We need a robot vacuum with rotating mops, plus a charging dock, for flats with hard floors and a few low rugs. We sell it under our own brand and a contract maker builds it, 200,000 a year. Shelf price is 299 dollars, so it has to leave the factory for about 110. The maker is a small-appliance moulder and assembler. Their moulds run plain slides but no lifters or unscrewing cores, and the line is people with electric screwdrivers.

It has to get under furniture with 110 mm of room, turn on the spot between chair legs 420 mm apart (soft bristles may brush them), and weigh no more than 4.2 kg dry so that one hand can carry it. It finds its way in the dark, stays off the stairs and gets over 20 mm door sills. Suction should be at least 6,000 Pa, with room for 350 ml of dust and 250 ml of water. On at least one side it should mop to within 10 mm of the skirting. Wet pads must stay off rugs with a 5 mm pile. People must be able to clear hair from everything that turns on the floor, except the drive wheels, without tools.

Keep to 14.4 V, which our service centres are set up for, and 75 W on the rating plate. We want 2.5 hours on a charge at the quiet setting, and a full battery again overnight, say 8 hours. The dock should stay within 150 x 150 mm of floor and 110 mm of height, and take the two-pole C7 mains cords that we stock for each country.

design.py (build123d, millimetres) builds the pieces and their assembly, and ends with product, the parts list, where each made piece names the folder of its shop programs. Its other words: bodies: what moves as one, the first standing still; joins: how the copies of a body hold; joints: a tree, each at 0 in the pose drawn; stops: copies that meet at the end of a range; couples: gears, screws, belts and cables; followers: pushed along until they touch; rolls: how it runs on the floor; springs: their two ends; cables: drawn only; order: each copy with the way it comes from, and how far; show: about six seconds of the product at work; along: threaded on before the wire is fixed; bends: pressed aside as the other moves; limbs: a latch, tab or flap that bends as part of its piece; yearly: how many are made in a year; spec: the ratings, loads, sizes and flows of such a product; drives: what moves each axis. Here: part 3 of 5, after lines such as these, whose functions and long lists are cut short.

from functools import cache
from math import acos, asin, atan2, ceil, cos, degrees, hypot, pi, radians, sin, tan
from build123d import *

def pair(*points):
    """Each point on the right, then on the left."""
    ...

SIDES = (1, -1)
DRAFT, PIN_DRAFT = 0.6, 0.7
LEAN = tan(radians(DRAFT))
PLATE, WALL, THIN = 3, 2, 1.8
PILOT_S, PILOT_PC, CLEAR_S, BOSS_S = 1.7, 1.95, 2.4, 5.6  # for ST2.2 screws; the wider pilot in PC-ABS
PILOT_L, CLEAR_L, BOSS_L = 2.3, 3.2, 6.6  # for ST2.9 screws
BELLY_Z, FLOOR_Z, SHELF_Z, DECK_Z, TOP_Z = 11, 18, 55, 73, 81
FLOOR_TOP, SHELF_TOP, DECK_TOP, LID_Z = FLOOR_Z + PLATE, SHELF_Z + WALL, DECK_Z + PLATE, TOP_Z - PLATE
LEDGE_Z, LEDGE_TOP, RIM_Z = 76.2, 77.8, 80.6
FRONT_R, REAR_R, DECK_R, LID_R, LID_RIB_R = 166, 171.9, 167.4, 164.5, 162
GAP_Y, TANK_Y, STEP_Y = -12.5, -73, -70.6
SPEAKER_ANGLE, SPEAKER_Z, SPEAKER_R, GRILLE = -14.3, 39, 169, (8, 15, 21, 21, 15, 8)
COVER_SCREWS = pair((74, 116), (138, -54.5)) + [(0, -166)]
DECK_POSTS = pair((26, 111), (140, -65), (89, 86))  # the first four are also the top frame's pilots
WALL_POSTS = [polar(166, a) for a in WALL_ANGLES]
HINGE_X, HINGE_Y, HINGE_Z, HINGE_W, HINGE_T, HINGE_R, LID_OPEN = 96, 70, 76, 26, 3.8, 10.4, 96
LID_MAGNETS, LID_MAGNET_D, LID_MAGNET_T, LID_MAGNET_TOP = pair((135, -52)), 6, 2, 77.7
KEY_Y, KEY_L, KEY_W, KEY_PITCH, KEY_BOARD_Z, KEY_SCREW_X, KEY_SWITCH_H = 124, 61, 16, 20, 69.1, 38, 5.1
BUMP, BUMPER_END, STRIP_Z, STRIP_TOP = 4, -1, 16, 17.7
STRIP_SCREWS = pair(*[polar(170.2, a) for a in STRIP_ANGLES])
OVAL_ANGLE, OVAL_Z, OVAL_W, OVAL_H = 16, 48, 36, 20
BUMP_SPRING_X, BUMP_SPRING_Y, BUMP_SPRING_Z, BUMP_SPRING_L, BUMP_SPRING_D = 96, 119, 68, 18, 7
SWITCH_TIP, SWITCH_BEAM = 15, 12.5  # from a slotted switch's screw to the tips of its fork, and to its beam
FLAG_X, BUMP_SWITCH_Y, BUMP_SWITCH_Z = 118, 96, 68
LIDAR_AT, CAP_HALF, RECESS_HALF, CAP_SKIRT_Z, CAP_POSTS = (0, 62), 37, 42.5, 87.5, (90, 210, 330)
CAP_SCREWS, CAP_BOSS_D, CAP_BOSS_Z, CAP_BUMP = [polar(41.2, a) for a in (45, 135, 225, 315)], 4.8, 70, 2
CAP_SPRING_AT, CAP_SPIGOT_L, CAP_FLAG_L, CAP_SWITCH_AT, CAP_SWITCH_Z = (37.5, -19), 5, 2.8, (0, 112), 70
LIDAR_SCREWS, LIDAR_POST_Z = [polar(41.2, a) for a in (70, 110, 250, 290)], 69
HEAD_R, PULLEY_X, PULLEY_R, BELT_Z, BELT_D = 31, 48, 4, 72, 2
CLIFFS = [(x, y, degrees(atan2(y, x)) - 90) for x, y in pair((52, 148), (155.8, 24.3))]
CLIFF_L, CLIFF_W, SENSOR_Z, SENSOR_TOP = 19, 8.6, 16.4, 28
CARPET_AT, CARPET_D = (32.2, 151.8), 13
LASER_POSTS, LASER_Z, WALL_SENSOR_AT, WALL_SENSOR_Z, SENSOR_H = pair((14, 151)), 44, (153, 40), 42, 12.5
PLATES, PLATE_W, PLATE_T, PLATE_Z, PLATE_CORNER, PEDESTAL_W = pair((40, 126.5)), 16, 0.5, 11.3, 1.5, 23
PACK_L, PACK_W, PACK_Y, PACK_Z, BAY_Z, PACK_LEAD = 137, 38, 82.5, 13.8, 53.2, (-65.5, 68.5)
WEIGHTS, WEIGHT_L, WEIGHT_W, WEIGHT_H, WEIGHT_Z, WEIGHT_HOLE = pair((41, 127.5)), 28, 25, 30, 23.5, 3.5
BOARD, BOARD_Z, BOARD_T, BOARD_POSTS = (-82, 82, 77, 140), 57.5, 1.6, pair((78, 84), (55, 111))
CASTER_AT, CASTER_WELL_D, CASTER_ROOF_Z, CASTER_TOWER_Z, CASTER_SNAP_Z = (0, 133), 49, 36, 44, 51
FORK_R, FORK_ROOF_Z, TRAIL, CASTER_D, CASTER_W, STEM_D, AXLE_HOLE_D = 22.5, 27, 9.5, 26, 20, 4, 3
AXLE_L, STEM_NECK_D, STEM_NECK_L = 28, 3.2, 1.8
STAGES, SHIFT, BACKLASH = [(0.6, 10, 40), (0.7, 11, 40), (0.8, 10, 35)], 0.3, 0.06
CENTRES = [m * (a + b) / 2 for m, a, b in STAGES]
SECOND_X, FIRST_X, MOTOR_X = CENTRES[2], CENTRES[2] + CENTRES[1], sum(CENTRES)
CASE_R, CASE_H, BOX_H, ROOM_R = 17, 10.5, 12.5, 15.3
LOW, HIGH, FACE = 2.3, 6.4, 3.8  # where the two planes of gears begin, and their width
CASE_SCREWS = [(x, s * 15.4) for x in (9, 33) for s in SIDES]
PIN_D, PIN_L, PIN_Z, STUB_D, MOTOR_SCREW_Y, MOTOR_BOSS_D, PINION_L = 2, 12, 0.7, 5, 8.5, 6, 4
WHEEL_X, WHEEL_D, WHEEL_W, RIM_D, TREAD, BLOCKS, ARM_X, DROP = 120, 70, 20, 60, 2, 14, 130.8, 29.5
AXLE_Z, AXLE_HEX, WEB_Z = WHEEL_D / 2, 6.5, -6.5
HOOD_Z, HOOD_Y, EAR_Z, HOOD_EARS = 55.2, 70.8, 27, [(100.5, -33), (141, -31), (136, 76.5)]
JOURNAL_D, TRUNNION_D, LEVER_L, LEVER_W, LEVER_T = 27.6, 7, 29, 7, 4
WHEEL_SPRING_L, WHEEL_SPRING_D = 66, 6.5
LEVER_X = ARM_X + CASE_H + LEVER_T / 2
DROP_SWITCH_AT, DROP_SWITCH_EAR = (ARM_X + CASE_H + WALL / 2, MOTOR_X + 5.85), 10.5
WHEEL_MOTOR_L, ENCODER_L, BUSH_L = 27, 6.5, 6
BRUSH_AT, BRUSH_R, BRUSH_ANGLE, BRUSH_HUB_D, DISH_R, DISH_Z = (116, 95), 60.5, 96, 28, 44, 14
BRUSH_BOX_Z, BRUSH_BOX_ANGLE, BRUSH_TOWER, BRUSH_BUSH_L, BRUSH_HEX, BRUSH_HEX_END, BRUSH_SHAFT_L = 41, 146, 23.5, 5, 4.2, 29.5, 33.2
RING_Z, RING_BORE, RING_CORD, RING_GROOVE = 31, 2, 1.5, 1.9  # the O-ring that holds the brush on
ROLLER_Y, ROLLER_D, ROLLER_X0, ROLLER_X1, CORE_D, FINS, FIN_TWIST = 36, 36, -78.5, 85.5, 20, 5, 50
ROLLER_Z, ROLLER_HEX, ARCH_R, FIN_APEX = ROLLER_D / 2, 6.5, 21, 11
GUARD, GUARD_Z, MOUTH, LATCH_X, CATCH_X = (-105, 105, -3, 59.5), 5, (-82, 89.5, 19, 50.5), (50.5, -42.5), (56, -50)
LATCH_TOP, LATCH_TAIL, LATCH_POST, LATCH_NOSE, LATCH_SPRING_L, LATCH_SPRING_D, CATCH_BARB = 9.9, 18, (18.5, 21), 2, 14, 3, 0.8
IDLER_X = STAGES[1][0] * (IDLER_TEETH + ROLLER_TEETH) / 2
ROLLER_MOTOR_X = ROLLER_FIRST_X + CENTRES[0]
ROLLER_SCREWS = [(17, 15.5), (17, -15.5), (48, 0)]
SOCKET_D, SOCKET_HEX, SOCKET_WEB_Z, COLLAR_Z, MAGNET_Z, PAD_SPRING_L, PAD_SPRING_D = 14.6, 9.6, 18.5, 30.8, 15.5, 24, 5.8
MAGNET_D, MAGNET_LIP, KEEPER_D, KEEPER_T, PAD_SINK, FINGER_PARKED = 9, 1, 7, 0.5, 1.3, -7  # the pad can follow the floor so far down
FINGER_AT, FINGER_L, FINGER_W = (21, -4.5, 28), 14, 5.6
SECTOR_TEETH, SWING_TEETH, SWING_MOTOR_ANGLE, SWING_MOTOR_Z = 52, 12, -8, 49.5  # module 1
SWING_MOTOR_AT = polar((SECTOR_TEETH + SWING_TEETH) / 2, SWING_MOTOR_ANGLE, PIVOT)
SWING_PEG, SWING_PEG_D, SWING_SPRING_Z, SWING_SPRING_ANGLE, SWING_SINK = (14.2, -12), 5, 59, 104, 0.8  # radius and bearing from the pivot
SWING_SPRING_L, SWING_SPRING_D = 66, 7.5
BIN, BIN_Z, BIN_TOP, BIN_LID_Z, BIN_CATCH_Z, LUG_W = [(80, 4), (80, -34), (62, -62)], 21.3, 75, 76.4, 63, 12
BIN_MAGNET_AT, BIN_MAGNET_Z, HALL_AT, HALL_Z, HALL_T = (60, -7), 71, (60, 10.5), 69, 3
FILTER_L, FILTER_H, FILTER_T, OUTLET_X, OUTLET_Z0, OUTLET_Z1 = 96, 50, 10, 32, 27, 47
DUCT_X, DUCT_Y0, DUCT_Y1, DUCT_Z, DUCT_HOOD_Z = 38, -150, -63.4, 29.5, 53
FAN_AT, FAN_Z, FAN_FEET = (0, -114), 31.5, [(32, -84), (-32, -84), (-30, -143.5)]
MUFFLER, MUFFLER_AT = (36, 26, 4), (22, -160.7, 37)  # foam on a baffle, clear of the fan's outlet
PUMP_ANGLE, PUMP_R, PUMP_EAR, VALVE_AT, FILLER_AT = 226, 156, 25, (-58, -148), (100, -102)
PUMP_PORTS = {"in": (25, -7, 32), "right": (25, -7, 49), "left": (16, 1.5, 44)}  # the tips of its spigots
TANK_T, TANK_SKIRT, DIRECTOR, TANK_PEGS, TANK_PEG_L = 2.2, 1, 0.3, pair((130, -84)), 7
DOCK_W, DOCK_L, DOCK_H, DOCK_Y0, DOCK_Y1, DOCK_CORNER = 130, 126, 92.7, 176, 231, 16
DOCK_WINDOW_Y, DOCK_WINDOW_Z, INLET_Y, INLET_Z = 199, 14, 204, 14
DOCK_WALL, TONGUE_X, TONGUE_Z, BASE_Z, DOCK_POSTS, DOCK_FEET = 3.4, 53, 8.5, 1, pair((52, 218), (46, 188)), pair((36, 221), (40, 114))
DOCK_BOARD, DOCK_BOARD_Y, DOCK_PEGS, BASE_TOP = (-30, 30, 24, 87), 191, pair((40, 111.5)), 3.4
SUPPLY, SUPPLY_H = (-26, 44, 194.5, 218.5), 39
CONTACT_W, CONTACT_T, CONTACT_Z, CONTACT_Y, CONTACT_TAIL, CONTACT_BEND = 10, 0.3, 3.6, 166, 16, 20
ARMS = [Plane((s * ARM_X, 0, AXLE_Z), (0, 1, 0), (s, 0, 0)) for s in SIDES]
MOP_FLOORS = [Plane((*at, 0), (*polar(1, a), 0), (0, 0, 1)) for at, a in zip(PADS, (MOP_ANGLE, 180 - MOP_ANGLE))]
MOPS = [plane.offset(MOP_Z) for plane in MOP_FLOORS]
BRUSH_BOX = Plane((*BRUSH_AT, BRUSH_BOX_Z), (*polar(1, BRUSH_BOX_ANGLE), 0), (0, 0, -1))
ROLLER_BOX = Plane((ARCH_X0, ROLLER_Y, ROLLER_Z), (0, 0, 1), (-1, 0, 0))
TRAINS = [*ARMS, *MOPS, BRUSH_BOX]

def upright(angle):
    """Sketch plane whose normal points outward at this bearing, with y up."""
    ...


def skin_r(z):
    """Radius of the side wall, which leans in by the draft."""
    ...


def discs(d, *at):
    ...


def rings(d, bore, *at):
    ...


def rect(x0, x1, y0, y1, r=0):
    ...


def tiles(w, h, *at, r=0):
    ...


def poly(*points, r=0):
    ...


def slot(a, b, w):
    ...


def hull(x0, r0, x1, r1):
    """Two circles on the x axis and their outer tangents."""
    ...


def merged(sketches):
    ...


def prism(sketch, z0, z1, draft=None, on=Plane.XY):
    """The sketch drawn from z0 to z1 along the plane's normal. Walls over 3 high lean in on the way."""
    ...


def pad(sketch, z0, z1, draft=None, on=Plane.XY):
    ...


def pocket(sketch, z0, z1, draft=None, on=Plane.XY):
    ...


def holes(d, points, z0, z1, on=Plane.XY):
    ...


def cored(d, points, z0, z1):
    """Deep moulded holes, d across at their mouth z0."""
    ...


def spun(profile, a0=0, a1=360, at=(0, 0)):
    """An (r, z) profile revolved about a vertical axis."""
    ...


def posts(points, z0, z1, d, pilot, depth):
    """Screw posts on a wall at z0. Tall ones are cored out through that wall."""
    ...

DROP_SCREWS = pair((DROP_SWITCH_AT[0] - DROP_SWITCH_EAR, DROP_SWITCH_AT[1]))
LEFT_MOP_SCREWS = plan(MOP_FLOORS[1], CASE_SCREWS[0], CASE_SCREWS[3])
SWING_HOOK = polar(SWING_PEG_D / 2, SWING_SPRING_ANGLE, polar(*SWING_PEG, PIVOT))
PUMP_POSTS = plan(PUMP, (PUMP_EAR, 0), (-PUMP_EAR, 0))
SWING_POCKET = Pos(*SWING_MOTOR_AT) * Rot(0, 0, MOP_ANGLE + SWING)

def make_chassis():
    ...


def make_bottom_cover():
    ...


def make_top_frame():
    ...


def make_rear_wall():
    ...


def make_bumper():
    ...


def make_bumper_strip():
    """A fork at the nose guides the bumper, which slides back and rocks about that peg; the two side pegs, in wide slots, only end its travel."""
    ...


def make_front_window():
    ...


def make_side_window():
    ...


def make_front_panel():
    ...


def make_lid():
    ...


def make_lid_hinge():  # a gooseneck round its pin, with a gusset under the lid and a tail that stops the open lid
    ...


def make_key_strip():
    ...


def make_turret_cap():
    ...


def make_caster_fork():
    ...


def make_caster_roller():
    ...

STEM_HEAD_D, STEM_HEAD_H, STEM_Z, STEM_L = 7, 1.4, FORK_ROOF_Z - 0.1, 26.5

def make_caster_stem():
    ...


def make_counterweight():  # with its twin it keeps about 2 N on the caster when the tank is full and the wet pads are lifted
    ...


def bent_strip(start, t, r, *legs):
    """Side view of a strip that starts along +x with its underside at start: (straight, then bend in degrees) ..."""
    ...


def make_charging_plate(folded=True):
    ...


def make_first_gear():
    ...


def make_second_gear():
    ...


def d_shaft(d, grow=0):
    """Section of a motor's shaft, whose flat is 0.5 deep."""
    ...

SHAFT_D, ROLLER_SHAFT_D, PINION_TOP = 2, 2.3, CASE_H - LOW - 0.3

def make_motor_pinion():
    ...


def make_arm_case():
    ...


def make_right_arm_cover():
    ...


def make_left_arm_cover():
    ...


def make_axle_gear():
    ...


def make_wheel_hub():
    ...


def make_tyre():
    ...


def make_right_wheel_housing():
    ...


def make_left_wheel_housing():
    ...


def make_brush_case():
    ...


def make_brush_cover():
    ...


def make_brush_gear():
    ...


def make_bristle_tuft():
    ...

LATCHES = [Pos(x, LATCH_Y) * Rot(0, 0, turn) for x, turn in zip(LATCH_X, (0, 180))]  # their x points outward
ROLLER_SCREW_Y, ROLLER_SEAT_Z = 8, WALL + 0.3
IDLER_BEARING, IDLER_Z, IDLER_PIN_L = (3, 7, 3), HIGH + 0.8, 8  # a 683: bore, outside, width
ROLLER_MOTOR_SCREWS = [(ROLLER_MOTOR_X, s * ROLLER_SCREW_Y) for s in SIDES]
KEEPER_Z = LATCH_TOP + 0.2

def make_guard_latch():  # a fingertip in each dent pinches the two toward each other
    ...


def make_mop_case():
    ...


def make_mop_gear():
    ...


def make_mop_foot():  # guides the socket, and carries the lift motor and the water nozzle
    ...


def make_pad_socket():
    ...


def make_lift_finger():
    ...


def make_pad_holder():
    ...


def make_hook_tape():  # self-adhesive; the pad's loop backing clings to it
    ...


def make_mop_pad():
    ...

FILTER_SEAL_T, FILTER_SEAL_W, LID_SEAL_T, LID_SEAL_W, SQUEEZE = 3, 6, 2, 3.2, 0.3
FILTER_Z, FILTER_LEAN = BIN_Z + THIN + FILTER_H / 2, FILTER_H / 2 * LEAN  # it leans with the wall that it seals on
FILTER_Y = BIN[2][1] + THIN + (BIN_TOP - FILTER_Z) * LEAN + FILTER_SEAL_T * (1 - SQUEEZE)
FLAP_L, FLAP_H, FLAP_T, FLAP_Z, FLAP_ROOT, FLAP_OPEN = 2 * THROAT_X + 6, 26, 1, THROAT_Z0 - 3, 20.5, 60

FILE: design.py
def make_filter_seal():
    with BuildPart() as p:
        pad(tiles(FILTER_L, FILTER_H, r=1) - tiles(FILTER_L - 2 * FILTER_SEAL_W, FILTER_H - 2 * FILTER_SEAL_W, r=2), 0, FILTER_SEAL_T, 0)
    return p.part


def duct_shape(t):
    return (prism(rect(-DUCT_X + t, DUCT_X - t, DUCT_Y0 + t, DUCT_Y1 - t, 4 - t), FLOOR_TOP, DUCT_Z - t)
            + prism(rect(-DUCT_X + t, DUCT_X - t, DUCT_Y1 - 13 + t, DUCT_Y1 - t, 4 - t), FLOOR_TOP, DUCT_HOOD_Z - t))


def duct_mouth():
    return rect(-OUTLET_X + 2, OUTLET_X - 2, OUTLET_Z0, OUTLET_Z1, 2)


def make_fan_duct():
    with BuildPart() as p:
        add(duct_shape(0))
        add(duct_shape(THIN), mode=Mode.SUBTRACT)
        pocket(duct_mouth(), 62, 67, 0, Plane.XZ)
        pocket(discs(26, FAN_AT) + discs(CLEAR_L, *FAN_FEET), DUCT_Z - THIN, DUCT_Z)
    return p.part


FOAM_T, SEAL_D, SEAL_BORE = 3, 40, 27
GASKET, GASKET_HOLE = (2 * OUTLET_X + 8, OUTLET_Z1 - OUTLET_Z0 + 10), (2 * OUTLET_X - 2, OUTLET_Z1 - OUTLET_Z0)


def make_filter_gasket():
    with BuildPart() as p:
        pad(tiles(*GASKET, r=3) - tiles(*GASKET_HOLE, r=2), 0, FOAM_T)
    return p.part


def make_fan_seal():
    with BuildPart() as p:
        pad(rings(SEAL_D, SEAL_BORE), 0, FOAM_T)
    return p.part


def make_exhaust_foam():
    with BuildPart() as p:
        pad(tiles(*MUFFLER[:2], r=2), 0, MUFFLER[2], 0)
    return p.part


def tank_shape(t):
    """The tank's outside (t = 0) or its room (t = TANK_T)."""
    foot, outer = SHELF_TOP + 0.3, skin_r(RIM_Z - 1)
    rim = [(skin_r(LEDGE_TOP - t) - t, LEDGE_TOP - t)] if t else [(outer - 4, LEDGE_TOP), (outer - 2.3, RIM_Z), (outer - 1, RIM_Z), (outer, RIM_Z - 1)]
    ring = spun([(0, foot), (0, DECK_TOP - t), (LID_R - 0.4 + t, DECK_TOP - t), (LID_R + 0.7 + t, LEDGE_TOP - t), *rim, (skin_r(foot) - t, foot)], 180, 360)
    grip = prism(rect(-20 - t, 20 + t, -169.5 - t / 2, -150), DECK_TOP - t, TOP_Z, 0)  # lets a finger under the lid
    return (ring & prism(rect(-200, 200, -200, TANK_Y - 0.2 - t), foot, TOP_Z)) - grip


def tank_floor_outline(inset):
    return discs(2 * (skin_r(SHELF_TOP) - inset)) & rect(-200, 200, -200, TANK_Y - 0.2 - inset)


def make_tank_shell():
    with BuildPart() as p:
        add(tank_shape(0))
        add(tank_shape(TANK_T), mode=Mode.SUBTRACT)
        pocket(tank_floor_outline(TANK_SKIRT), SHELF_TOP, SHELF_TOP + TANK_T + DIRECTOR)  # the ledge that the floor is welded to, inside a skirt that locates it
        pad(tiles(1.3, 44, (0, -120), *pair((48, -112))), DECK_TOP - TANK_T, SHELF_TOP + TANK_T + DIRECTOR)
        pad(discs(19.6, FILLER_AT), DECK_TOP - TANK_T, DECK_TOP - 4.3)
        holes(16, [FILLER_AT], DECK_TOP - 5, DECK_TOP)
    return p.part


def make_tank_floor():
    top, middle = SHELF_TOP + TANK_T, (TANK_SKIRT + TANK_T) / 2 + 0.1
    with BuildPart() as p:
        pad(tank_floor_outline(TANK_SKIRT + 0.2), SHELF_TOP, top)
        pad(tank_floor_outline(middle - 0.3) - tank_floor_outline(middle + 0.3), top, top + DIRECTOR, 30)  # the energy director, as it lies under the horn
        pad(discs(5, *TANK_PEGS), SHELF_TOP, SHELF_TOP - TANK_PEG_L + 1)
        pad(discs(4.87, *TANK_PEGS), SHELF_TOP - TANK_PEG_L + 1, SHELF_TOP - TANK_PEG_L, 25)
        cored(2.4, TANK_PEGS, SHELF_TOP - TANK_PEG_L, SHELF_TOP)
        holes(8.08, [VALVE_AT], SHELF_TOP, top)
    return p.part


def make_tank_plug():  # with a pinhole that vents the tank
    with BuildPart() as p:
        add(spun([(0.65, 0), (6.2, 0), (6.2, -4.3), (7.8, -4.3), (8.35, -3.3), (8.35, 0), (10.5, 0), (10.5, 1.6), (0.65, 1.6)]))
        pad(slot((9, 0), (15, 0), 8), 0, 1.6)
    return p.part


def make_tank_socket():  # buttoned into the shelf; it grips the valve's nose, and ends in the spigot of the hose
    with BuildPart() as p:
        add(spun([(2.6, 0), (6, 0), (6, -0.8), (4.6, -0.8), (4.6, -2), (5, -2), (5, -2.5), (4, -4), (4, -8), (1.8, -9.5), (1.8, -14), (0.8, -14), (0.8, -7.5), (2.15, -7), (2.15, -0.8)]))
    return p.part


def make_tank_grommet():  # buttoned into the shelf; each grips a peg of the tank with about 10 N, and the full tank weighs 4.4
    with BuildPart() as p:
        add(spun([(2.6, 0), (6, 0), (6, -0.8), (4.6, -0.8), (4.6, -2), (5, -2), (5, -2.5), (4, -4), (4, -6), (2.15, -6), (2.15, -0.8)]))
    return p.part


# ---------------------------------------------------------------- dock


def tower(t=0):
    return rect(-DOCK_W / 2 + t, DOCK_W / 2 - t, DOCK_Y0 + t, DOCK_Y1 - t, DOCK_CORNER - t)


def tongue(t=0):
    """The low foot under the robot, forked round the caster."""
    tip = DOCK_Y1 - DOCK_L
    return rect(-TONGUE_X + t, TONGUE_X - t, tip + t, DOCK_Y0 + 20, 10 - t) - slot((0, tip - 30), (0, CASTER_AT[1] + 4), 50 + 2 * t)


CAP_Z = DOCK_H - DOCK_WALL
BOARD_GRIPS = pair((DOCK_BOARD[1] - 14, DOCK_BOARD_Y - BOARD_T / 2))


def inlet():
    return slot((INLET_Y, INLET_Z - 4.5), (INLET_Y, INLET_Z + 4.5), 10)


def make_dock_body():
    with BuildPart() as p:
        pad(tower(), BASE_Z, CAP_Z)
        pad(tongue(), BASE_Z, TONGUE_Z)
        pocket(tower(DOCK_WALL), BASE_Z, CAP_Z)
        pocket(tongue(DOCK_WALL), BASE_Z, TONGUE_Z - THIN)
        pad(discs(BOSS_S - 0.4, *DOCK_PEGS), TONGUE_Z - THIN, BASE_TOP)
        holes(2.5, DOCK_PEGS, BASE_TOP, TONGUE_Z - THIN)
        pocket(dock_window_side(0.1), -70, 70, 0, Plane.YZ)
        pocket(tiles(CONTACT_W + 2, 30, *[(x, y + 4) for x, y in PLATES], r=1.5), TONGUE_Z - THIN, TONGUE_Z)
        pad(tiles(CONTACT_W, 1.4, *[(x, CONTACT_Y - CONTACT_TAIL + 2) for x, y in PLATES]), TONGUE_Z - THIN, CONTACT_Z + CONTACT_T)
        pocket(inlet(), 60, 70, 0, Plane.YZ)
    return p.part


def dock_window_side(grow=0):
    return poly((DOCK_Y0 - 5, DOCK_WINDOW_Z - grow), (DOCK_WINDOW_Y - 3 + grow, DOCK_WINDOW_Z - grow), (DOCK_WINDOW_Y - 1.5 + grow, DOCK_WINDOW_Z + 1.5), (DOCK_WINDOW_Y + grow, DOCK_H), (DOCK_Y0 - 5, DOCK_H))


def make_dock_window():
    with BuildPart() as p:
        pad(tower(), BASE_Z, CAP_Z)
        pocket(tower(DOCK_WALL), BASE_Z, CAP_Z)
        add(prism(dock_window_side(0.07), -70, 70, 0, Plane.YZ), mode=Mode.INTERSECT)
    return p.part


def board_grips():
    return tiles(8, BOARD_T + 4, *BOARD_GRIPS) - tiles(10, BOARD_T, *BOARD_GRIPS)


def make_dock_cap():
    inset = (CAP_Z - BASE_Z) * LEAN
    with BuildPart() as p:
        pad(tower(inset - 0.2), CAP_Z, DOCK_H)
        chamfer(p.faces().sort_by(Axis.Z)[-1].edges(), 0.5)
        # Lip, board grips and the short posts that meet the base's pillars
        pad(tower(inset + DOCK_WALL + 0.15) - tower(inset + DOCK_WALL + 1.7), CAP_Z, CAP_Z - 3)
        pad(board_grips(), CAP_Z, DOCK_BOARD[3] - 3)
        pad(tiles(1.4, BOARD_T + 2, *BOARD_GRIPS), CAP_Z, DOCK_BOARD[3] + 0.1)
        posts(DOCK_POSTS, CAP_Z, CAP_Z - 12, BOSS_L, PILOT_L, 11)
    return p.part


def make_dock_base(staked=True):
    top, over = BASE_TOP, CONTACT_Z + CONTACT_T
    studs = [(x, CONTACT_Y - d) for x, y in PLATES for d in CONTACT_HOLES]
    with BuildPart() as p:
        pad(tower(DOCK_WALL + 0.15) + tongue(DOCK_WALL + 0.15), BASE_Z, top)
        pad(discs(11.6, *DOCK_POSTS), top, CAP_Z - 12)
        pocket(discs(8, *DOCK_POSTS), BASE_Z, CAP_Z - 12 - WALL)
        holes(CLEAR_L, DOCK_POSTS, CAP_Z - 15, CAP_Z)
        pad(board_grips(), top, DOCK_BOARD[2] + 4)
        pad(tiles(1.8, BOARD_T + 2, *BOARD_GRIPS), top, DOCK_BOARD[2])
        pad(tiles(1.8, BOARD_T + 2, *pair((DOCK_BOARD[1] + 1, BOARD_GRIPS[0][1]))), top, DOCK_BOARD[2] + 6)
        pad(tiles(CONTACT_W, CONTACT_TAIL, *[(x, CONTACT_Y - CONTACT_TAIL / 2) for x, y in PLATES]), top, CONTACT_Z)
        pad(discs(2.3, *DOCK_PEGS), top, top + 3)
        pad(discs(STUD_D, *studs), CONTACT_Z, over if staked else over + STAKE_H * (STAKE_D / STUD_D) ** 2, 0)
        if staked:
            pad(discs(STAKE_D, *studs), over, over + STAKE_H)
    return p.part


CONTACT_R, CONTACT_HOLES, CONTACT_HOLE_D = 2, (4, 10), 2.5
STUD_D, STAKE_D, STAKE_H = 2.35, 4.2, 1.1
CONTACT_RAMP = (PLATE_Z - CONTACT_Z - CONTACT_T - (2 * CONTACT_R + CONTACT_T) * (1 - cos(radians(CONTACT_BEND)))) / sin(radians(CONTACT_BEND))
CONTACT_LEGS = [(CONTACT_TAIL, CONTACT_BEND), (CONTACT_RAMP, -CONTACT_BEND), (4, -50), (4.5, 0)]


def make_dock_contact():
    with BuildPart() as p:
        pad(bent_strip((0, 0), CONTACT_T, CONTACT_R, *CONTACT_LEGS), -CONTACT_W / 2, CONTACT_W / 2, 0, Plane.XZ)
        holes(CONTACT_HOLE_D, [(d, 0) for d in CONTACT_HOLES], 0, CONTACT_T)
    return p.part


# ---------------------------------------------------------------- boards and springs

KEY_BOARD = (-KEY_SCREW_X - 4, KEY_SCREW_X + 4, KEY_Y - 8, KEY_Y + 8)
BOARD_HOLES = [(*at, CLEAR_L) for at in BOARD_POSTS] + [(*at, 9) for at in DECK_POSTS[:2]]
KEY_BOARD_HOLES = [(*at, CLEAR_S) for at in pair((KEY_SCREW_X, KEY_Y))]
BOARD_CORNER = 2

# Where each socket's mouth stands on its board's edge, and the bearing that it faces
PLUGS = {
    "fan": (-60, BOARD[2], 270), "battery": (-44, BOARD[2], 270), "swing": (62, BOARD[2], 270),
    "roller": (BOARD[0], 93, 180), "left wheel": (BOARD[0], 105, 180), "left mop": (BOARD[0], 126, 180),
    "side brush": (BOARD[1], 93, 0), "right wheel": (BOARD[1], 105, 0), "right mop": (BOARD[1], 125, 0),
    "left cliff": (-67.3, BOARD[3], 90), "plates": (-57.5, BOARD[3], 90), "switches": (-45.5, BOARD[3], 90), "keys": (-31, BOARD[3], 90),
    "lidar": (30, BOARD[3], 90), "front sensors": (42, BOARD[3], 90), "right sensors": (55.5, BOARD[3], 90), "speaker": (67.5, BOARD[3], 90),
}
KEY_PLUG = (-10, KEY_BOARD[3], 90)
DOCK_PLUGS = {"supply": (DOCK_BOARD[0], 60, 180), "contacts": (0, DOCK_BOARD[2], 270)}


def bare_board(outline, drilled):
    with BuildPart() as p:
        pad(rect(*outline, BOARD_CORNER) - [discs(d, (x, y)) for x, y, d in drilled], 0, BOARD_T)
    return p.part


def make_main_board():
    return bare_board(BOARD, BOARD_HOLES)


def make_key_board():
    return bare_board(KEY_BOARD, KEY_BOARD_HOLES)


def make_dock_board():
    return bare_board(DOCK_BOARD, [])


WHEEL_WIRE, SWING_WIRE, PAD_WIRE, BUMP_WIRE, LATCH_WIRE = 0.8, 0.9, 0.5, 0.6, 0.35


def tube(d, bore, length):
    with BuildPart() as p:
        pad(rings(d, bore), 0, length, 0)
    return p.part


def make_wheel_spring():
    return tube(WHEEL_SPRING_D, WHEEL_SPRING_D - 2 * WHEEL_WIRE, WHEEL_SPRING_L)


def make_swing_spring():
    return tube(SWING_SPRING_D, SWING_SPRING_D - 2 * SWING_WIRE, SWING_SPRING_L)


def make_pad_spring():
    return tube(PAD_SPRING_D, PAD_SPRING_D - 2 * PAD_WIRE, PAD_SPRING_L)


def make_latch_spring():
    return tube(LATCH_SPRING_D, LATCH_SPRING_D - 2 * LATCH_WIRE, LATCH_SPRING_L)


def make_bumper_spring():
    return tube(BUMP_SPRING_D, BUMP_SPRING_D - 2 * BUMP_WIRE, BUMP_SPRING_L)


# ---------------------------------------------------------------- bought parts


def make_screw(d, length, tapping=True):
    """Pan head with a cross recess; the shank points to -z."""
    head, high = {2.9: (5.5, 2.4), 2.2: (4.2, 1.8), 2.5: (5, 2.1), 2: (4, 1.6)}[d]
    tip = (0.1 * d, 0.8 * d) if tapping else (0.38 * d, 0.12 * d)
    with BuildPart() as p:
        add(spun([(0, -length), (tip[0], -length), (d / 2, tip[1] - length), (d / 2, 0), (head / 2, 0), (head / 2, 0.55 * high), (0.32 * head, high), (0, high)]))
        pocket(tiles(0.5 * head, 0.12 * head) + tiles(0.12 * head, 0.5 * head), high, 0.4 * high)
    return p.part


def make_flange_screw():
    with BuildPart() as p:
        add(make_screw(2.2, 6.5))
        pad(discs(7.4), 0, 0.6)
    return p.part


def make_dowel(d, length):
    with BuildPart() as p:
        pad(discs(d), 0, length, 0)
        chamfer(p.edges().filter_by(GeomType.CIRCLE), d / 10)
    return p.part


def make_knurled_pin():
    r = PIN_D / 2
    with BuildPart() as p:
        add(make_dowel(PIN_D, PIN_L))
        pad(merged(Rot(0, 0, a) * rect(r - 0.1, r + 0.03, -0.06, 0.06) for a in range(0, 360, 45)), 1, PIN_L / 2 - 0.5, 0)  # the ridges that bite into the bin's knuckle
    return p.part


def make_brush_ring():
    with BuildPart() as p:
        Torus((RING_BORE + RING_CORD) / 2, RING_CORD / 2)
    return p.part


MOTOR_THREAD = 3.5


def make_motor(d, length, tabs, boss=(MOTOR_BOSS_D, 1.2), shaft=SHAFT_D, screw=2, screw_y=MOTOR_SCREW_Y):
    """A can motor: its face on z = 0, the can and the terminals or encoder below."""
    with BuildPart() as p:
        pad(discs(d), 0, -length, 0)
        fillet(p.edges().filter_by(GeomType.CIRCLE), 0.8)
        pad(discs(boss[0]), 0, boss[1])
        pad(discs(0.4 * d) + tiles(2.6, 0.6, (0, 0.36 * d), (0, -0.36 * d)), -length, -length - tabs, 0)
        holes(shaft + 0.1, [(0, 0)], 2, -length - tabs)
        holes(screw, [(0, screw_y), (0, -screw_y)], 0, -MOTOR_THREAD)
    return p.part


def make_wheel_motor():
    """With its encoder: a board of two Hall sensors and a socket on the end cap, and a magnet disc behind it."""
    end = -WHEEL_MOTOR_L
    with BuildPart() as p:
        add(make_motor(24.4, WHEEL_MOTOR_L, 1))
        pad(discs(24), end - 1, end - 2.2)
        pad(tiles(9, 4, (0, 9), (0, -9)), end - 2.2, end - 5)
        pad(discs(4), end - 2.2, end - 4)
        pad(discs(12), end - 4, end - ENCODER_L)
        holes(SHAFT_D + 0.1, [(0, 0)], end, end - ENCODER_L)
    return p.part


def make_motor_shaft(d, length):
    """Its rear end lies open, and is propped while the pinion is pressed on."""
    with BuildPart() as p:
        pad(discs(d), -length, LOW, 0)
        pad(d_shaft(d), LOW, LOW + 6.5, 0)
    return p.part


N20_W = 12  # width
N20_H = 10  # thickness over the flats
N20_GEARS = 9  # gearbox length
N20_CAN = 15  # motor length behind the gearbox
N20_BACK = 31  # length behind the front, terminals or encoder included
N20_SHAFT = 3  # shaft diameter
N20_FLAT = 2.5  # shaft over its flat
N20_SHAFT_L = 10  # shaft length from the front
N20_BOSS = 4  # boss round the shaft, diameter
N20_BOSS_H = 0.8  # boss height
N20_APART = 9  # the two M1.6 threads, centre to centre
N20_ENCODER = 12  # width of the encoder's board


def make_n20_motor():
    end = -N20_GEARS - N20_CAN
    top = Align.CENTER, Align.CENTER, Align.MAX
    with BuildPart() as motor:
        Box(N20_W, N20_H, 1.5, align=top)  # front plate
        with Locations((0, 0, -N20_GEARS + 1)):
            Box(N20_W, N20_H, 1, align=top)
        with Locations((N20_W / 2 - 1.1, 1.1 - N20_H / 2, -0.5), (1.1 - N20_W / 2, N20_H / 2 - 1.1, -0.5)):
            Cylinder(1, N20_GEARS - 1, align=top)  # posts between the plates
        with Locations((-1.8, -1.8, 0.8 - N20_GEARS)):
            Cylinder(2.9, 3.2, align=(Align.CENTER, Align.CENTER, Align.MIN))  # a middle gear
        Cylinder(N20_BOSS / 2, N20_BOSS_H, align=(Align.CENTER, Align.CENTER, Align.MIN))
        Cylinder(N20_SHAFT / 2 + 0.03, 4, mode=Mode.SUBTRACT)
        with Locations((-N20_APART / 2, 0, 0), (N20_APART / 2, 0, 0)):
            Cylinder(0.8, 4, mode=Mode.SUBTRACT)
        with BuildSketch(Plane.XY.offset(-N20_GEARS)):
            Circle(N20_W / 2)
            Rectangle(N20_W + 1, N20_H, mode=Mode.INTERSECT)
        extrude(amount=-N20_CAN)
        with Locations((0, 0, end)):
            Cylinder(2.5, 1, align=top)  # rear bearing
        with Locations((-4, 0, end), (4, 0, end)):
            Box(0.4, 1.8, 3, align=top)  # terminals
        pad(discs(N20_ENCODER) & tiles(N20_W, N20_H), end - 2, end - 3)
        pad(discs(1), end - 1, -N20_BACK, 0)
        pad(discs(7.6), 3 - N20_BACK, -N20_BACK)  # magnet on the motor's rear shaft
    return motor.part


def make_n20_shaft():
    with BuildPart() as shaft:
        with Locations((0, 0, -4.5)):
            Cylinder(N20_SHAFT / 2, N20_SHAFT_L + 4.5, align=(Align.CENTER, Align.CENTER, Align.MIN))
        with Locations((0, N20_FLAT - N20_SHAFT / 2, N20_BOSS_H + 0.2)):
            Box(N20_SHAFT, N20_SHAFT, N20_SHAFT_L, align=(Align.CENTER, Align.MIN, Align.MIN), mode=Mode.SUBTRACT)
        with BuildSketch(Plane.XY.offset(-4.5)):
            Circle(3.3)
            with PolarLocations(3.5, 22):
                Rectangle(0.9, 0.5)  # teeth of the last gear
        extrude(amount=2.8)
    return shaft.part


LIDAR_EAR_Z = LIDAR_POST_Z - 3


def make_lidar_base():
    with BuildPart() as p:
        pad(discs(2 * HEAD_R + 4), 62, 70, 0)
        pad(slot((0, 0), (PULLEY_X, 0), 26), 67, 70)
        pad(merged(slot((0, 0), at, 8) for at in LIDAR_SCREWS), LIDAR_EAR_Z, LIDAR_POST_Z)
        pad(discs(24.4, (PULLEY_X, 0)), 56, 67, 0)
        holes(CLEAR_S, LIDAR_SCREWS, 60, 70)
        holes(30.1, [(0, 0)], 70, 64)
        holes(2.1, [(PULLEY_X, 0)], 70, 60)
    return p.part


def grooved(r):
    """The rim of a pulley for the round belt."""
    return rect(0, r + 0.4, 70.3, 73.7) - discs(BELT_D, (r, BELT_Z))


def make_lidar_head():
    with BuildPart() as p:
        add(spun(grooved(HEAD_R) + rect(0, 15, 64.1, 71) + poly((0, 73), (HEAD_R, 73.7), (HEAD_R, 92), (HEAD_R - 1.5, 93.5), (0, 93.5))))
        for a, d in ((-20, 7), (20, 5)):  # receiver and laser
            holes(d, [(0, 84.5)], HEAD_R - 4, HEAD_R + 1, upright(a + 90))
    return p.part


def make_lidar_pulley():
    with BuildPart() as p:
        add(spun(grooved(PULLEY_R) + rect(0, 1, 60.1, 71)))
    return p.part


def make_lidar_belt():
    path = hull(0, HEAD_R, PULLEY_X, PULLEY_R).faces()[0].outer_wire()
    with BuildPart() as p:
        with BuildSketch(Plane(path @ 0, z_dir=path % 0)):
            Circle(BELT_D / 2 - 0.01)
        sweep(path=path)
    return p.part


FAN_R, FAN_H, FAN_MOUTH, FAN_SEAT_Z = 35, 15, (9, 35, -37), -0.3


def make_fan_case():
    x0, x1, y = FAN_MOUTH
    feet = [(fx - FAN_AT[0], fy - FAN_AT[1]) for fx, fy in FAN_FEET]
    with BuildPart() as p:
        pad(discs(2 * FAN_R) + rect(x0, x1, y, 0), 0, FAN_H, 0)
        pad(discs(32), FAN_H, FAN_H + 8, 0)
        pad(merged(slot((0.7 * fx, 0.7 * fy), (fx, fy), 8) for fx, fy in feet) - discs(2 * FAN_R - 6), DUCT_Z - FAN_Z, 0.5)
        pocket(discs(2 * FAN_R - 3) + rect(x0 + 1.5, x1 - 1.5, y, 0), 1.5, FAN_H - 1.5, 0)
        holes(24, [(0, 0)], 0, 1.5)
        holes(3.1, [(0, 0)], FAN_H - 2, FAN_H + 6)
        holes(CLEAR_L, feet, -3, 1)
        holes(6.2, feet, FAN_SEAT_Z, 1)
    return p.part


def make_impeller():
    with BuildPart() as p:
        pad(rings(60, 24), 2.5, 3.5)
        pad(merged(Rot(0, 0, a) * poly((12.5, 0), (20, 8), (23, 19), (22.2, 19), (19.3, 8.4), (12.3, 0.9)) for a in range(0, 360, 40)), 3.5, 9.5, 0)
        pad(discs(60), 9.5, 10.7)
        pad(discs(3), 10.7, FAN_H + 5.9, 0)
    return p.part


def make_pump():
    with BuildPart() as p:
        pad(rect(-20, 20, -12, 12, 5), FLOOR_TOP + 0.5, 35, 0)
        pad(discs(20, (-6, 0)), 35, 52, 0)
        pad(slot((-PUMP_EAR, 0), (PUMP_EAR, 0), 8), EAR_Z, EAR_Z + WALL)
        pad(rect(6, 20, -12, -3, 2), 35, 52, 0)
        for name, (x, y, z) in PUMP_PORTS.items():
            if name == "left":
                pad(rings(3.4, 1.6, (x, z)), -y, 5.5 - y, 0, Plane.XZ)
            else:
                pad(rings(3.4, 1.6, (y, z)), x, x - 5.5, 0, Plane.YZ)
        holes(CLEAR_L, pair((PUMP_EAR, 0)), EAR_Z, EAR_Z + WALL)
    return p.part


def make_power_supply():
    mouth = DOCK_W / 2 - DOCK_WALL - 0.5
    pins = [(INLET_Y, INLET_Z + s * 4.3) for s in SIDES]  # IEC 60320 C8 inlet
    with BuildPart() as p:
        pad(rect(*SUPPLY, 2), BASE_TOP, BASE_TOP + SUPPLY_H, 0)
        pad(slot(*pins, 11.4), SUPPLY[1] - 1, mouth, 0, Plane.YZ)
        pocket(discs(8.9, *pins) - discs(2.36, *pins), mouth - 15.5, mouth, 0, Plane.YZ)
        holes(3, pins, mouth - 5, mouth, Plane.YZ)
    return p.part


def make_tank_valve():
    with BuildPart() as p:
        add(spun([(1, -6), (2.2, -6), (2.5, -5.2), (2.5, 0), (4, 0), (4, TANK_T), (6, TANK_T), (6, TANK_T + 1.2), (1, TANK_T + 1.2)]))
    return p.part


def make_filter():
    with BuildPart() as p:
        pad(tiles(FILTER_L, FILTER_H) - tiles(FILTER_L - 2 * FILTER_SEAL_W, FILTER_H - 2 * FILTER_SEAL_W), 0, FILTER_T, 0)
        folds = [(-FILTER_L / 2 + FILTER_SEAL_W + 3 * k, 2.5 + 6 * (k % 2)) for k in range(29)]
        pad(poly(*folds, *[(x, y + 1.2) for x, y in folds[::-1]]), -FILTER_H / 2 + 2, FILTER_H / 2 - 2, 0, Plane.XZ)
    return p.part


def make_battery():
    """Eight cells, 131 long, in their wrap; the protection board and the socket of its lead take the last 6 mm."""
    with BuildPart() as p:
        pad(tiles(PACK_W, PACK_W, (0, PACK_W / 2), r=9), -PACK_L / 2, PACK_L / 2, 0, Plane.YZ)
        pad(tiles(6, 10, (PACK_LEAD[0], PACK_LEAD[1] - PACK_Y)), PACK_W - 9, PACK_W, 0)
    return p.part


PACK_FOAM = (90, 18, 2)


def make_battery_foam():
    with BuildPart() as p:
        pad(tiles(*PACK_FOAM[:2], r=2), 0, PACK_FOAM[2])
    return p.part


def barbs(width):
    """The two catches by which a floor sensor clicks into the chassis."""
    for turn in (0, 180):
        pad(poly((width / 2 - 1, FLOOR_TOP + 0.05), (width / 2 + 0.55, FLOOR_TOP + 0.05), (width / 2 - 0.2, FLOOR_TOP + 3), (width / 2 - 1, FLOOR_TOP + 3)), -1.5, 1.5, 0, upright(turn))


def make_cliff_sensor():
    half = (CLIFF_L - CLIFF_W) / 2
    with BuildPart() as p:
        pad(slot((-half, 0), (half, 0), CLIFF_W), FLOOR_Z, SENSOR_TOP, 0)
        pad(slot((-half, 0), (half, 0), CLIFF_W + 2.4), SENSOR_Z, FLOOR_Z)
        with Locations(*[(s * 3.6, 0, SENSOR_Z + 0.8) for s in SIDES]):
            Sphere(2.9)
        pad(tiles(1, CLIFF_W - 0.6), SENSOR_Z, SENSOR_Z - 2)  # the baffle between emitter and receiver
        barbs(CLIFF_W)
    return p.part


def make_carpet_sensor():
    with BuildPart() as p:
        pad(discs(CARPET_D), FLOOR_Z, SENSOR_TOP, 0)
        pad(discs(CARPET_D + 2.2), SENSOR_Z, FLOOR_Z)
        barbs(CARPET_D)
    return p.part


def make_laser_sensor():
    y = LASER_POSTS[0][1]
    with BuildPart() as p:
        pad(rect(-34, 34, y - 5, y + 10, 2), 0, SENSOR_H, 0)
        holes(CLEAR_S, LASER_POSTS, 0, SENSOR_H)
        holes(7, [(x, SENSOR_H / 2) for x in (-27, 0, 27)], y + 8, y + 11, upright(90))
    return p.part


def make_wall_sensor():
    with BuildPart() as p:
        pad(rect(-3, 4, -9, 8, 1), 0, SENSOR_H, 0)
        holes(CLEAR_S, [(0, 0)], 0, SENSOR_H)
        holes(4, [(-5, SENSOR_H / 2), (4.5, SENSOR_H / 2)], 3, 5, Plane.YZ)
    return p.part


def make_bumper_switch():
    with BuildPart() as p:
        pad(slot((0, 0), (0, 6), 7), 0, -WALL)
        pad(rect(-6, 6, 5, SWITCH_TIP) - rect(-2.2, 2.2, SWITCH_TIP - 6, SWITCH_TIP + 1), 0, -8, 0)
        holes(CLEAR_S, [(0, 0)], 0, -WALL)
    return p.part


def make_drop_switch():
    """It hangs under the deck, astride the arm's vane; the beam lies 9 down."""
    with BuildPart() as p:
        pad(rect(-6, 6, 0, -11.5) - rect(-2.2, 2.2, -4, -12), -1.8, 1.8, 0, Plane.XZ)
        pad(slot((-DROP_SWITCH_EAR, 0), (-6, 0), 6), 0, -WALL)
        holes(CLEAR_S, [(-DROP_SWITCH_EAR, 0)], 0, -WALL)
    return p.part


def make_hall_switch():
    with BuildPart() as p:
        pad(rect(-4, 10, -3, 3, 1), 0, -HALL_T)
        holes(CLEAR_S, [(0, 0)], 0, -HALL_T)
    return p.part


SPEAKER_D = 28  # outside diameter
SPEAKER_H = 5  # depth over all
SPEAKER_RIM = 2  # width of the gasket on the rim
SPEAKER_RIM_H = 0.6  # gasket thickness
SPEAKER_TRAY = 2.6  # basket depth, rim to floor
SPEAKER_FLOOR = 22  # diameter of the basket's floor
SPEAKER_CUP = 13.5  # magnet cup diameter
SPEAKER_VENT = 2.2  # vents in the floor


def make_speaker_basket():
    a, b, g = SPEAKER_D / 2 - SPEAKER_RIM - 0.8, SPEAKER_FLOOR / 2, -SPEAKER_RIM_H
    with BuildPart() as basket:
        with BuildSketch(Plane.XZ):  # 0.5 mm sheet, pressed to a tray with a flat rim
            with BuildLine():
                Polyline((0, -SPEAKER_TRAY), (b, -SPEAKER_TRAY), (a, g), (SPEAKER_D / 2, g), (SPEAKER_D / 2, g - 0.5), (a + 0.5, g - 0.5), (b + 0.4, -SPEAKER_TRAY - 0.5), (0, -SPEAKER_TRAY - 0.5), close=True)
            make_face()
        revolve(axis=Axis.Z)
        with PolarLocations((SPEAKER_CUP + SPEAKER_FLOOR) / 4, 6):
            Cylinder(SPEAKER_VENT / 2, 100, mode=Mode.SUBTRACT)
        with Locations((0, 0, -SPEAKER_H)):
            Cylinder(SPEAKER_CUP / 2, SPEAKER_H - SPEAKER_TRAY, align=(Align.CENTER, Align.CENTER, Align.MIN))  # the magnet in its cup
        fillet(basket.edges().group_by(Axis.Z)[0], 0.5)
    return basket.part


def make_speaker_cone():
    a, g, c = SPEAKER_D / 2 - SPEAKER_RIM, -SPEAKER_RIM_H, SPEAKER_CUP * 0.36
    roll, low = 0.07 * SPEAKER_D, -SPEAKER_TRAY + 0.6
    with BuildPart() as cone:
        with BuildSketch(Plane.XZ):  # rim, roll, cone and dome: one curve drawn twice, 0.25 mm apart
            with BuildLine():
                for up in (0, 0.25):
                    Line((a - 0.02, g + up), (a - 0.8, g + up))
                    ThreePointArc((a - 0.8, g + up), (a - 0.8 - roll / 2, g + up + 0.1 * roll), (a - 0.8 - roll, g + up))
                    Line((a - 0.8 - roll, g + up), (c, low + up))
                    ThreePointArc((c, low + up), (c / 2, low + up + 0.19 * c), (0, low + up + 0.25 * c))
                Line((a - 0.02, g), (a - 0.02, g + 0.25))
                Line((0, low + 0.25 * c), (0, low + 0.25 * c + 0.25))
            make_face()
        revolve(axis=Axis.Z)
    return cone.part

def make_speaker_gasket():
    with BuildPart() as gasket:
        Cylinder(SPEAKER_D / 2, SPEAKER_RIM_H, align=(Align.CENTER, Align.CENTER, Align.MAX))
        Cylinder(SPEAKER_D / 2 - SPEAKER_RIM, SPEAKER_RIM_H, align=(Align.CENTER, Align.CENTER, Align.MAX), mode=Mode.SUBTRACT)
    return gasket.part


def make_speaker_terminals():
    wide = (SPEAKER_FLOOR - SPEAKER_CUP) / 2 - 0.6
    with BuildPart() as terminals:
        with Locations((0, -(SPEAKER_FLOOR + SPEAKER_CUP) / 4, -SPEAKER_TRAY - 0.5)):
            Box(SPEAKER_CUP * 0.38, wide, 0.6, align=(Align.CENTER, Align.CENTER, Align.MAX))
        with Locations((-SPEAKER_CUP * 0.1, -(SPEAKER_FLOOR + SPEAKER_CUP) / 4, -SPEAKER_TRAY - 1.1), (SPEAKER_CUP * 0.1, -(SPEAKER_FLOOR + SPEAKER_CUP) / 4, -SPEAKER_TRAY - 1.1)):
            Cylinder(min(wide, SPEAKER_CUP * 0.2) * 0.4, 0.2, align=(Align.CENTER, Align.CENTER, Align.MAX))  # solder
    return terminals.part


# ---------------------------------------------------------------- places

FLIP = Rot(180, 0, 0)
RIGHT_LEFT = ("right", "left")
TRAIN_NAMES = ("right wheel", "left wheel", "right pad", "left pad", "side brush")
FINGERS = [floor.location * Plane(FINGER_AT, (-1, 0, 0), (0, -1, 0)).location for floor in MOP_FLOORS]
SWING_MOTOR = Pos(0, 0, SWING_MOTOR_Z) * SWING_POCKET
WHEELS = [arm.location * Pos(0, 0, WHEEL_X - ARM_X) for arm in ARMS]
ROLLER = Plane(((ROLLER_X0 + ROLLER_X1) / 2, ROLLER_Y, ROLLER_Z), (0, 0, 1), (1, 0, 0)).location
BRUSH = Pos(*BRUSH_AT) * Rot(0, 0, BRUSH_ANGLE)
WALL_SENSOR = Pos(*WALL_SENSOR_AT, WALL_SENSOR_Z) * Rot(0, 0, OVAL_ANGLE)
ALONG_Y, ALONG_MINUS_Y = Rot(-90, 0, 0), Rot(90, 0, 0)
DOCK_BOARD_PLACE = Pos(0, DOCK_BOARD_Y, 0) * ALONG_MINUS_Y
PINION_TURN = Rot(0, 0, 180 / STAGES[0][1])
GASKET_Z = (OUTLET_Z0 + OUTLET_Z1) / 2
FILTER_PLACE = Pos(0, FILTER_Y, FILTER_Z) * Rot(DRAFT, 0, 0)
SPEAKER = upright(SPEAKER_ANGLE).location * Pos(0, SPEAKER_Z, SPEAKER_R) * Rot(0, 0, 180)
DROP_SWITCHES = [Pos(*at, DECK_Z) * Rot(0, 0, turn) for at, turn in zip(pair(DROP_SWITCH_AT), (0, 180))]
CAP_SWITCH = Pos(*CAP_SWITCH_AT, CAP_SWITCH_Z) * Rot(0, 0, 180)
CAP_SPRING_END = (LIDAR_AT[0] + CAP_SPRING_AT[0], LIDAR_AT[1] + CAP_SPRING_AT[1], BUMP_SPRING_Z)
LATCH_SPRINGS = [place * Pos(-LATCH_TAIL, 0, (GUARD_Z + THIN + KEEPER_Z) / 2) * Rot(0, -90, 0) for place in LATCHES]
SWING_SPRING = Pos(*SWING_HOOK, SWING_SPRING_Z) * upright(SWING_SPRING_ANGLE).location
SWING_SHAFT = Pos(*SWING_MOTOR_AT, SWING_MOTOR_Z) * Rot(0, 0, SWING_MOTOR_ANGLE)
IDLER = ROLLER_BOX.location * Pos(IDLER_X, 0, IDLER_Z)
FLAP = Pos(0, BIN[0][1] - THIN - (BIN_TOP - FLAP_Z) * LEAN, FLAP_Z) * Rot(-DRAFT, 0, 0) * ALONG_MINUS_Y
MOTOR_BOXES = [(box, MOTOR_X) for box in TRAINS] + [(ROLLER_BOX, ROLLER_MOTOR_X)]


def down(points, z, frame=Plane.XY):
    return [frame.location * Pos(x, y, z) for x, y in points]


def up(points, z, frame=Plane.XY):
    return [frame.location * Pos(x, y, z) * FLIP for x, y in points]


# Screws by size, and what each set of them fastens. The motor screws have a locking patch; the others grip in the threads that they form.
SCREWS = {
    "Motor screw": {name: down([(MOTOR_X, s * MOTOR_SCREW_Y) for s in SIDES], WALL, box) for name, box in zip(TRAIN_NAMES, TRAINS)},
    "Roller motor screw": {"roller": down(ROLLER_MOTOR_SCREWS, ROLLER_SEAT_Z, ROLLER_BOX)},
    "Small screw": {
        **{name: down(CASE_SCREWS, BOX_H, box) for name, box in zip(TRAIN_NAMES, ARMS)},
        "roller": down(ROLLER_SCREWS[2:], BOX_H, ROLLER_BOX),
        "left mop": up(LEFT_MOP_SCREWS, FLOOR_Z),
        "rear wall": down(WALL_POSTS, SHELF_Z),
        "lidar": up(LIDAR_SCREWS, LIDAR_EAR_Z, Plane((*LIDAR_AT, 0))),
        "bin sensor": up([HALL_AT], HALL_Z - HALL_T),
        "bumper switches": up(pair((FLAG_X, BUMP_SWITCH_Y)), BUMP_SWITCH_Z - WALL),
        "strip": up(STRIP_SCREWS, STRIP_Z),
    },
    "Key board screw": {"keys": up(pair((KEY_SCREW_X, KEY_Y)), KEY_BOARD_Z), "switches": up(DROP_SCREWS, DECK_Z - WALL) + up([CAP_SWITCH_AT], CAP_SWITCH_Z - WALL)},
    "Flange screw": {"turret": up(CAP_SCREWS, CAP_BOSS_Z, Plane((*LIDAR_AT, 0)))},
    "Weight screw": {"weights": down(WEIGHTS, WEIGHT_Z + WEIGHT_H)},
    "Long screw": {
        **{name: down(CASE_SCREWS, BOX_H - sunk, box) for name, box, sunk in zip(TRAIN_NAMES[2:], MOPS, (SWING_SINK, 0))},
        "side brush": up(CASE_SCREWS, 0, BRUSH_BOX),
        "roller": down(ROLLER_SCREWS[:2], BOX_H, ROLLER_BOX),
        "sensors": down(LASER_POSTS, LASER_Z + SENSOR_H) + down([WALL_SENSOR_AT], WALL_SENSOR_Z + SENSOR_H),
    },
    "Body screw": {
        **{name: [wheel * Pos(0, 0, WEB_Z) * FLIP] for name, wheel in zip(TRAIN_NAMES, WHEELS)},
        "housings": down(pair(*HOOD_EARS), EAR_Z + WALL),
        "pump": down(PUMP_POSTS, EAR_Z + WALL),
        "fan": down(FAN_FEET, FAN_Z + FAN_SEAT_Z),
        "board": down(BOARD_POSTS, BOARD_Z + BOARD_T),
        "deck": down(DECK_POSTS, DECK_Z + WALL),
        "cover": up(COVER_SCREWS, FLOOR_Z - THIN),
        "dock": up(DOCK_POSTS, CAP_Z - 12 - WALL),
    },
}


def screw_places(kind):
    return [place for places in SCREWS[kind].values() for place in places]


def screws(kind, use):
    """The names of one set's copies."""
    uses = list(SCREWS[kind])
    before = sum(len(SCREWS[kind][other]) for other in uses[:uses.index(use)])
    return [f"{kind}-{before + k + 1}" for k in range(len(SCREWS[kind][use]))]


if __name__ == "__main__":
    first_gear, second_gear, motor_pinion, gear_pin = make_first_gear(), make_second_gear(), make_motor_pinion(), make_dowel(PIN_D, PIN_L)
    arm_case, axle_gear, wheel_hub, tyre, wheel_spring = make_arm_case(), make_axle_gear(), make_wheel_hub(), make_tyre(), make_wheel_spring()
    drop_switch, guard_latch, latch_spring, tank_grommet = make_drop_switch(), make_guard_latch(), make_latch_spring(), make_tank_grommet()
    counterweight, lid_magnet, flange_screw, weight_screw = make_counterweight(), make_dowel(LID_MAGNET_D, LID_MAGNET_T), make_flange_screw(), make_screw(2.9, 38)
    wheel_motor, wheel_shaft, axle_bush = make_wheel_motor(), make_motor_shaft(SHAFT_D, WHEEL_MOTOR_L + ENCODER_L), tube(12, 8, BUSH_L)
    pad_motor, pad_shaft, knurled_pin = make_motor(28, 15, 1.5), make_motor_shaft(SHAFT_D, 16), make_knurled_pin()
    mop_foot, mop_case, mop_gear, pad_socket, pad_spring, lift_finger = make_mop_foot(), make_mop_case(), make_mop_gear(), make_pad_socket(), make_pad_spring(), make_lift_finger()
    gear_motor, gear_motor_shaft, magnet, keeper = make_n20_motor(), make_n20_shaft(), make_dowel(MAGNET_D, SOCKET_WEB_Z - MAGNET_Z), tube(KEEPER_D, 3.2, KEEPER_T)
    pad_holder, hook_tape, mop_pad, tuft = make_pad_holder(), make_hook_tape(), make_mop_pad(), make_bristle_tuft()
    lid_hinge, bumper_spring, bumper_switch, cliff_sensor = make_lid_hinge(), make_bumper_spring(), make_bumper_switch(), make_cliff_sensor()
    charging_plate, dock_contact, dock_foot = make_charging_plate(), make_dock_contact(), prism(discs(10), 0, -BASE_Z)
    motor_screw, roller_motor_screw = make_screw(2, 4, False), make_screw(2.5, 5, False)
    small_screw, key_screw, long_screw, body_screw = make_screw(2.2, 8), make_screw(2.2, 6.5), make_screw(2.2, 19), make_screw(2.9, 9.5)

    assembly = Compound(children=[
        Pos(0, 0, 0) * make_chassis(),  # Chassis-1
        Pos(0, 0, 0) * make_bottom_cover(),  # Bottom cover-1
        Pos(0, 0, 0) * make_top_frame(),  # Top frame-1
        Pos(0, 0, 0) * make_rear_wall(),  # Rear wall-1
        Pos(0, 0, 0) * make_front_panel(),  # Front panel-1
        Pos(0, 0, 0) * make_lid(),  # Lid-1
        *[Pos(*at, LID_MAGNET_TOP - LID_MAGNET_T) * lid_magnet for at in LID_MAGNETS],  # Lid magnet
        *[Pos(*at, LID_MAGNET_TOP + 0.1) * keeper for at in LID_MAGNETS],  # Lid keeper
        *[Plane((s * HINGE_X, HINGE_Y, HINGE_Z), (0, 1, 0), (1, 0, 0)).location * lid_hinge for s in SIDES],  # Lid hinge
        Pos(0, 0, 0) * make_key_strip(),  # Key strip-1
        Pos(0, 0, KEY_BOARD_Z) * make_key_board(),  # Key board-1
        Pos(*LIDAR_AT) * make_turret_cap(),  # Turret cap-1
        Pos(*CAP_SPRING_END) * ALONG_MINUS_Y * make_bumper_spring(),  # Turret spring-1
        CAP_SWITCH * make_bumper_switch(),  # Turret switch-1
        Pos(*LIDAR_AT) * make_lidar_base(),  # Lidar base-1
        Pos(*LIDAR_AT) * make_lidar_head(),  # Lidar head-1
        Pos(LIDAR_AT[0] + PULLEY_X, LIDAR_AT[1]) * make_lidar_pulley(),  # Lidar pulley-1
        Pos(*LIDAR_AT, BELT_Z) * make_lidar_belt(),  # Lidar belt-1
        Pos(0, 0, 0) * make_bumper(),  # Bumper-1
        Pos(0, 0, 0) * make_bumper_strip(),  # Bumper strip-1
        Pos(0, 0, 0) * make_front_window(),  # Front window-1
        Pos(0, 0, 0) * make_side_window(),  # Side window-1
        *[Pos(s * BUMP_SPRING_X, BUMP_SPRING_Y, BUMP_SPRING_Z) * ALONG_Y * bumper_spring for s in SIDES],  # Bumper spring
        *[Pos(s * FLAG_X, BUMP_SWITCH_Y, BUMP_SWITCH_Z) * bumper_switch for s in SIDES],  # Bumper switch
        Pos(*CASTER_AT) * make_caster_fork(),  # Caster fork-1
        Pos(*CASTER_AT, STEM_Z) * make_caster_stem(),  # Caster stem-1
        Pos(0, CASTER_AT[1] + TRAIL, CASTER_D / 2) * Rot(0, 90, 0) * make_caster_roller(),  # Caster roller-1
        Pos(-AXLE_L / 2, CASTER_AT[1] + TRAIL, CASTER_D / 2) * Rot(0, 90, 0) * make_dowel(AXLE_HOLE_D, AXLE_L),  # Caster axle-1
        *[Pos(*at, WEIGHT_Z) * counterweight for at in WEIGHTS],  # Counterweight
        *[Pos(*at, PLATE_Z) * charging_plate for at in PLATES],  # Charging plate
        *[Pos(x, y) * Rot(0, 0, a) * cliff_sensor for x, y, a in CLIFFS],  # Cliff sensor
        Pos(*CARPET_AT) * make_carpet_sensor(),  # Carpet sensor-1
        Pos(0, 0, LASER_Z) * make_laser_sensor(),  # Obstacle sensor-1
        WALL_SENSOR * make_wall_sensor(),  # Wall sensor-1
        SPEAKER * make_speaker_basket(),  # Speaker basket-1
        SPEAKER * make_speaker_cone(),  # Speaker cone-1
        SPEAKER * make_speaker_gasket(),  # Speaker gasket-1
        SPEAKER * make_speaker_terminals(),  # Speaker terminals-1
        Pos(0, PACK_Y, PACK_Z) * make_battery(),  # Battery-1
        Pos(0, PACK_Y, BAY_Z - PACK_FOAM[2]) * make_battery_foam(),  # Battery foam-1
        Pos(0, 0, BOARD_Z) * make_main_board(),  # Main board-1
        *[box.location * Pos(x - CENTRES[0], 0, 0) * first_gear for box, x in MOTOR_BOXES],  # First gear
        *[box.location * Pos(SECOND_X, 0, 0) * second_gear for box in TRAINS],  # Second gear
        *[box.location * Pos(MOTOR_X, 0, LOW) * PINION_TURN * motor_pinion for box in TRAINS],  # Motor pinion
        *[box.location * Pos(x - CENTRES[0], 0, PIN_Z) * gear_pin for box, x in MOTOR_BOXES],  # Gear pin
        *[box.location * Pos(SECOND_X, 0, PIN_Z) * gear_pin for box in TRAINS],  # Gear pin
        Pos(0, 0, 0) * make_right_wheel_housing(),  # Right wheel housing-1
        Pos(0, 0, 0) * make_left_wheel_housing(),  # Left wheel housing-1
        *[arm.location * arm_case for arm in ARMS],  # Arm case
        ARMS[0].location * make_right_arm_cover(),  # Right arm cover-1
        ARMS[1].location * make_left_arm_cover(),  # Left arm cover-1
        *[arm.location * Pos(MOTOR_X, 0, 0) * wheel_motor for arm in ARMS],  # Wheel motor
        *[arm.location * Pos(MOTOR_X, 0, 0) * PINION_TURN * wheel_shaft for arm in ARMS],  # Wheel motor shaft
        *[box.location * Pos(0, 0, z) * axle_bush for box, z in ((ARMS[0], -BUSH_L), (ARMS[1], -BUSH_L), (ROLLER_BOX, 0))],  # Axle bush
        *[arm.location * axle_gear for arm in ARMS],  # Axle gear
        *[wheel * wheel_hub for wheel in WHEELS],  # Wheel hub
        *[wheel * tyre for wheel in WHEELS],  # Tyre
        *[Pos(s * LEVER_X, MOTOR_X - LEVER_W / 2, AXLE_Z + LEVER_L) * ALONG_MINUS_Y * wheel_spring for s in SIDES],  # Wheel spring
        *[place * drop_switch for place in DROP_SWITCHES],  # Drop switch
        BRUSH_BOX.location * make_brush_case(),  # Brush case-1
        BRUSH_BOX.location * make_brush_cover(),  # Brush cover-1
        BRUSH_BOX.location * make_brush_gear(),  # Brush gear-1
        BRUSH_BOX.location * Pos(0, 0, BRUSH_TOWER - BRUSH_BUSH_L) * tube(9, STUB_D, BRUSH_BUSH_L),  # Brush bush-1
        BRUSH_BOX.location * Pos(0, 0, RING_Z) * make_brush_ring(),  # Brush ring-1
        BRUSH_BOX.location * Pos(MOTOR_X, 0, 0) * make_motor(24.4, 12.3, 2),  # Brush motor-1
        BRUSH_BOX.location * Pos(MOTOR_X, 0, 0) * PINION_TURN * make_motor_shaft(SHAFT_D, 14),  # Brush motor shaft-1
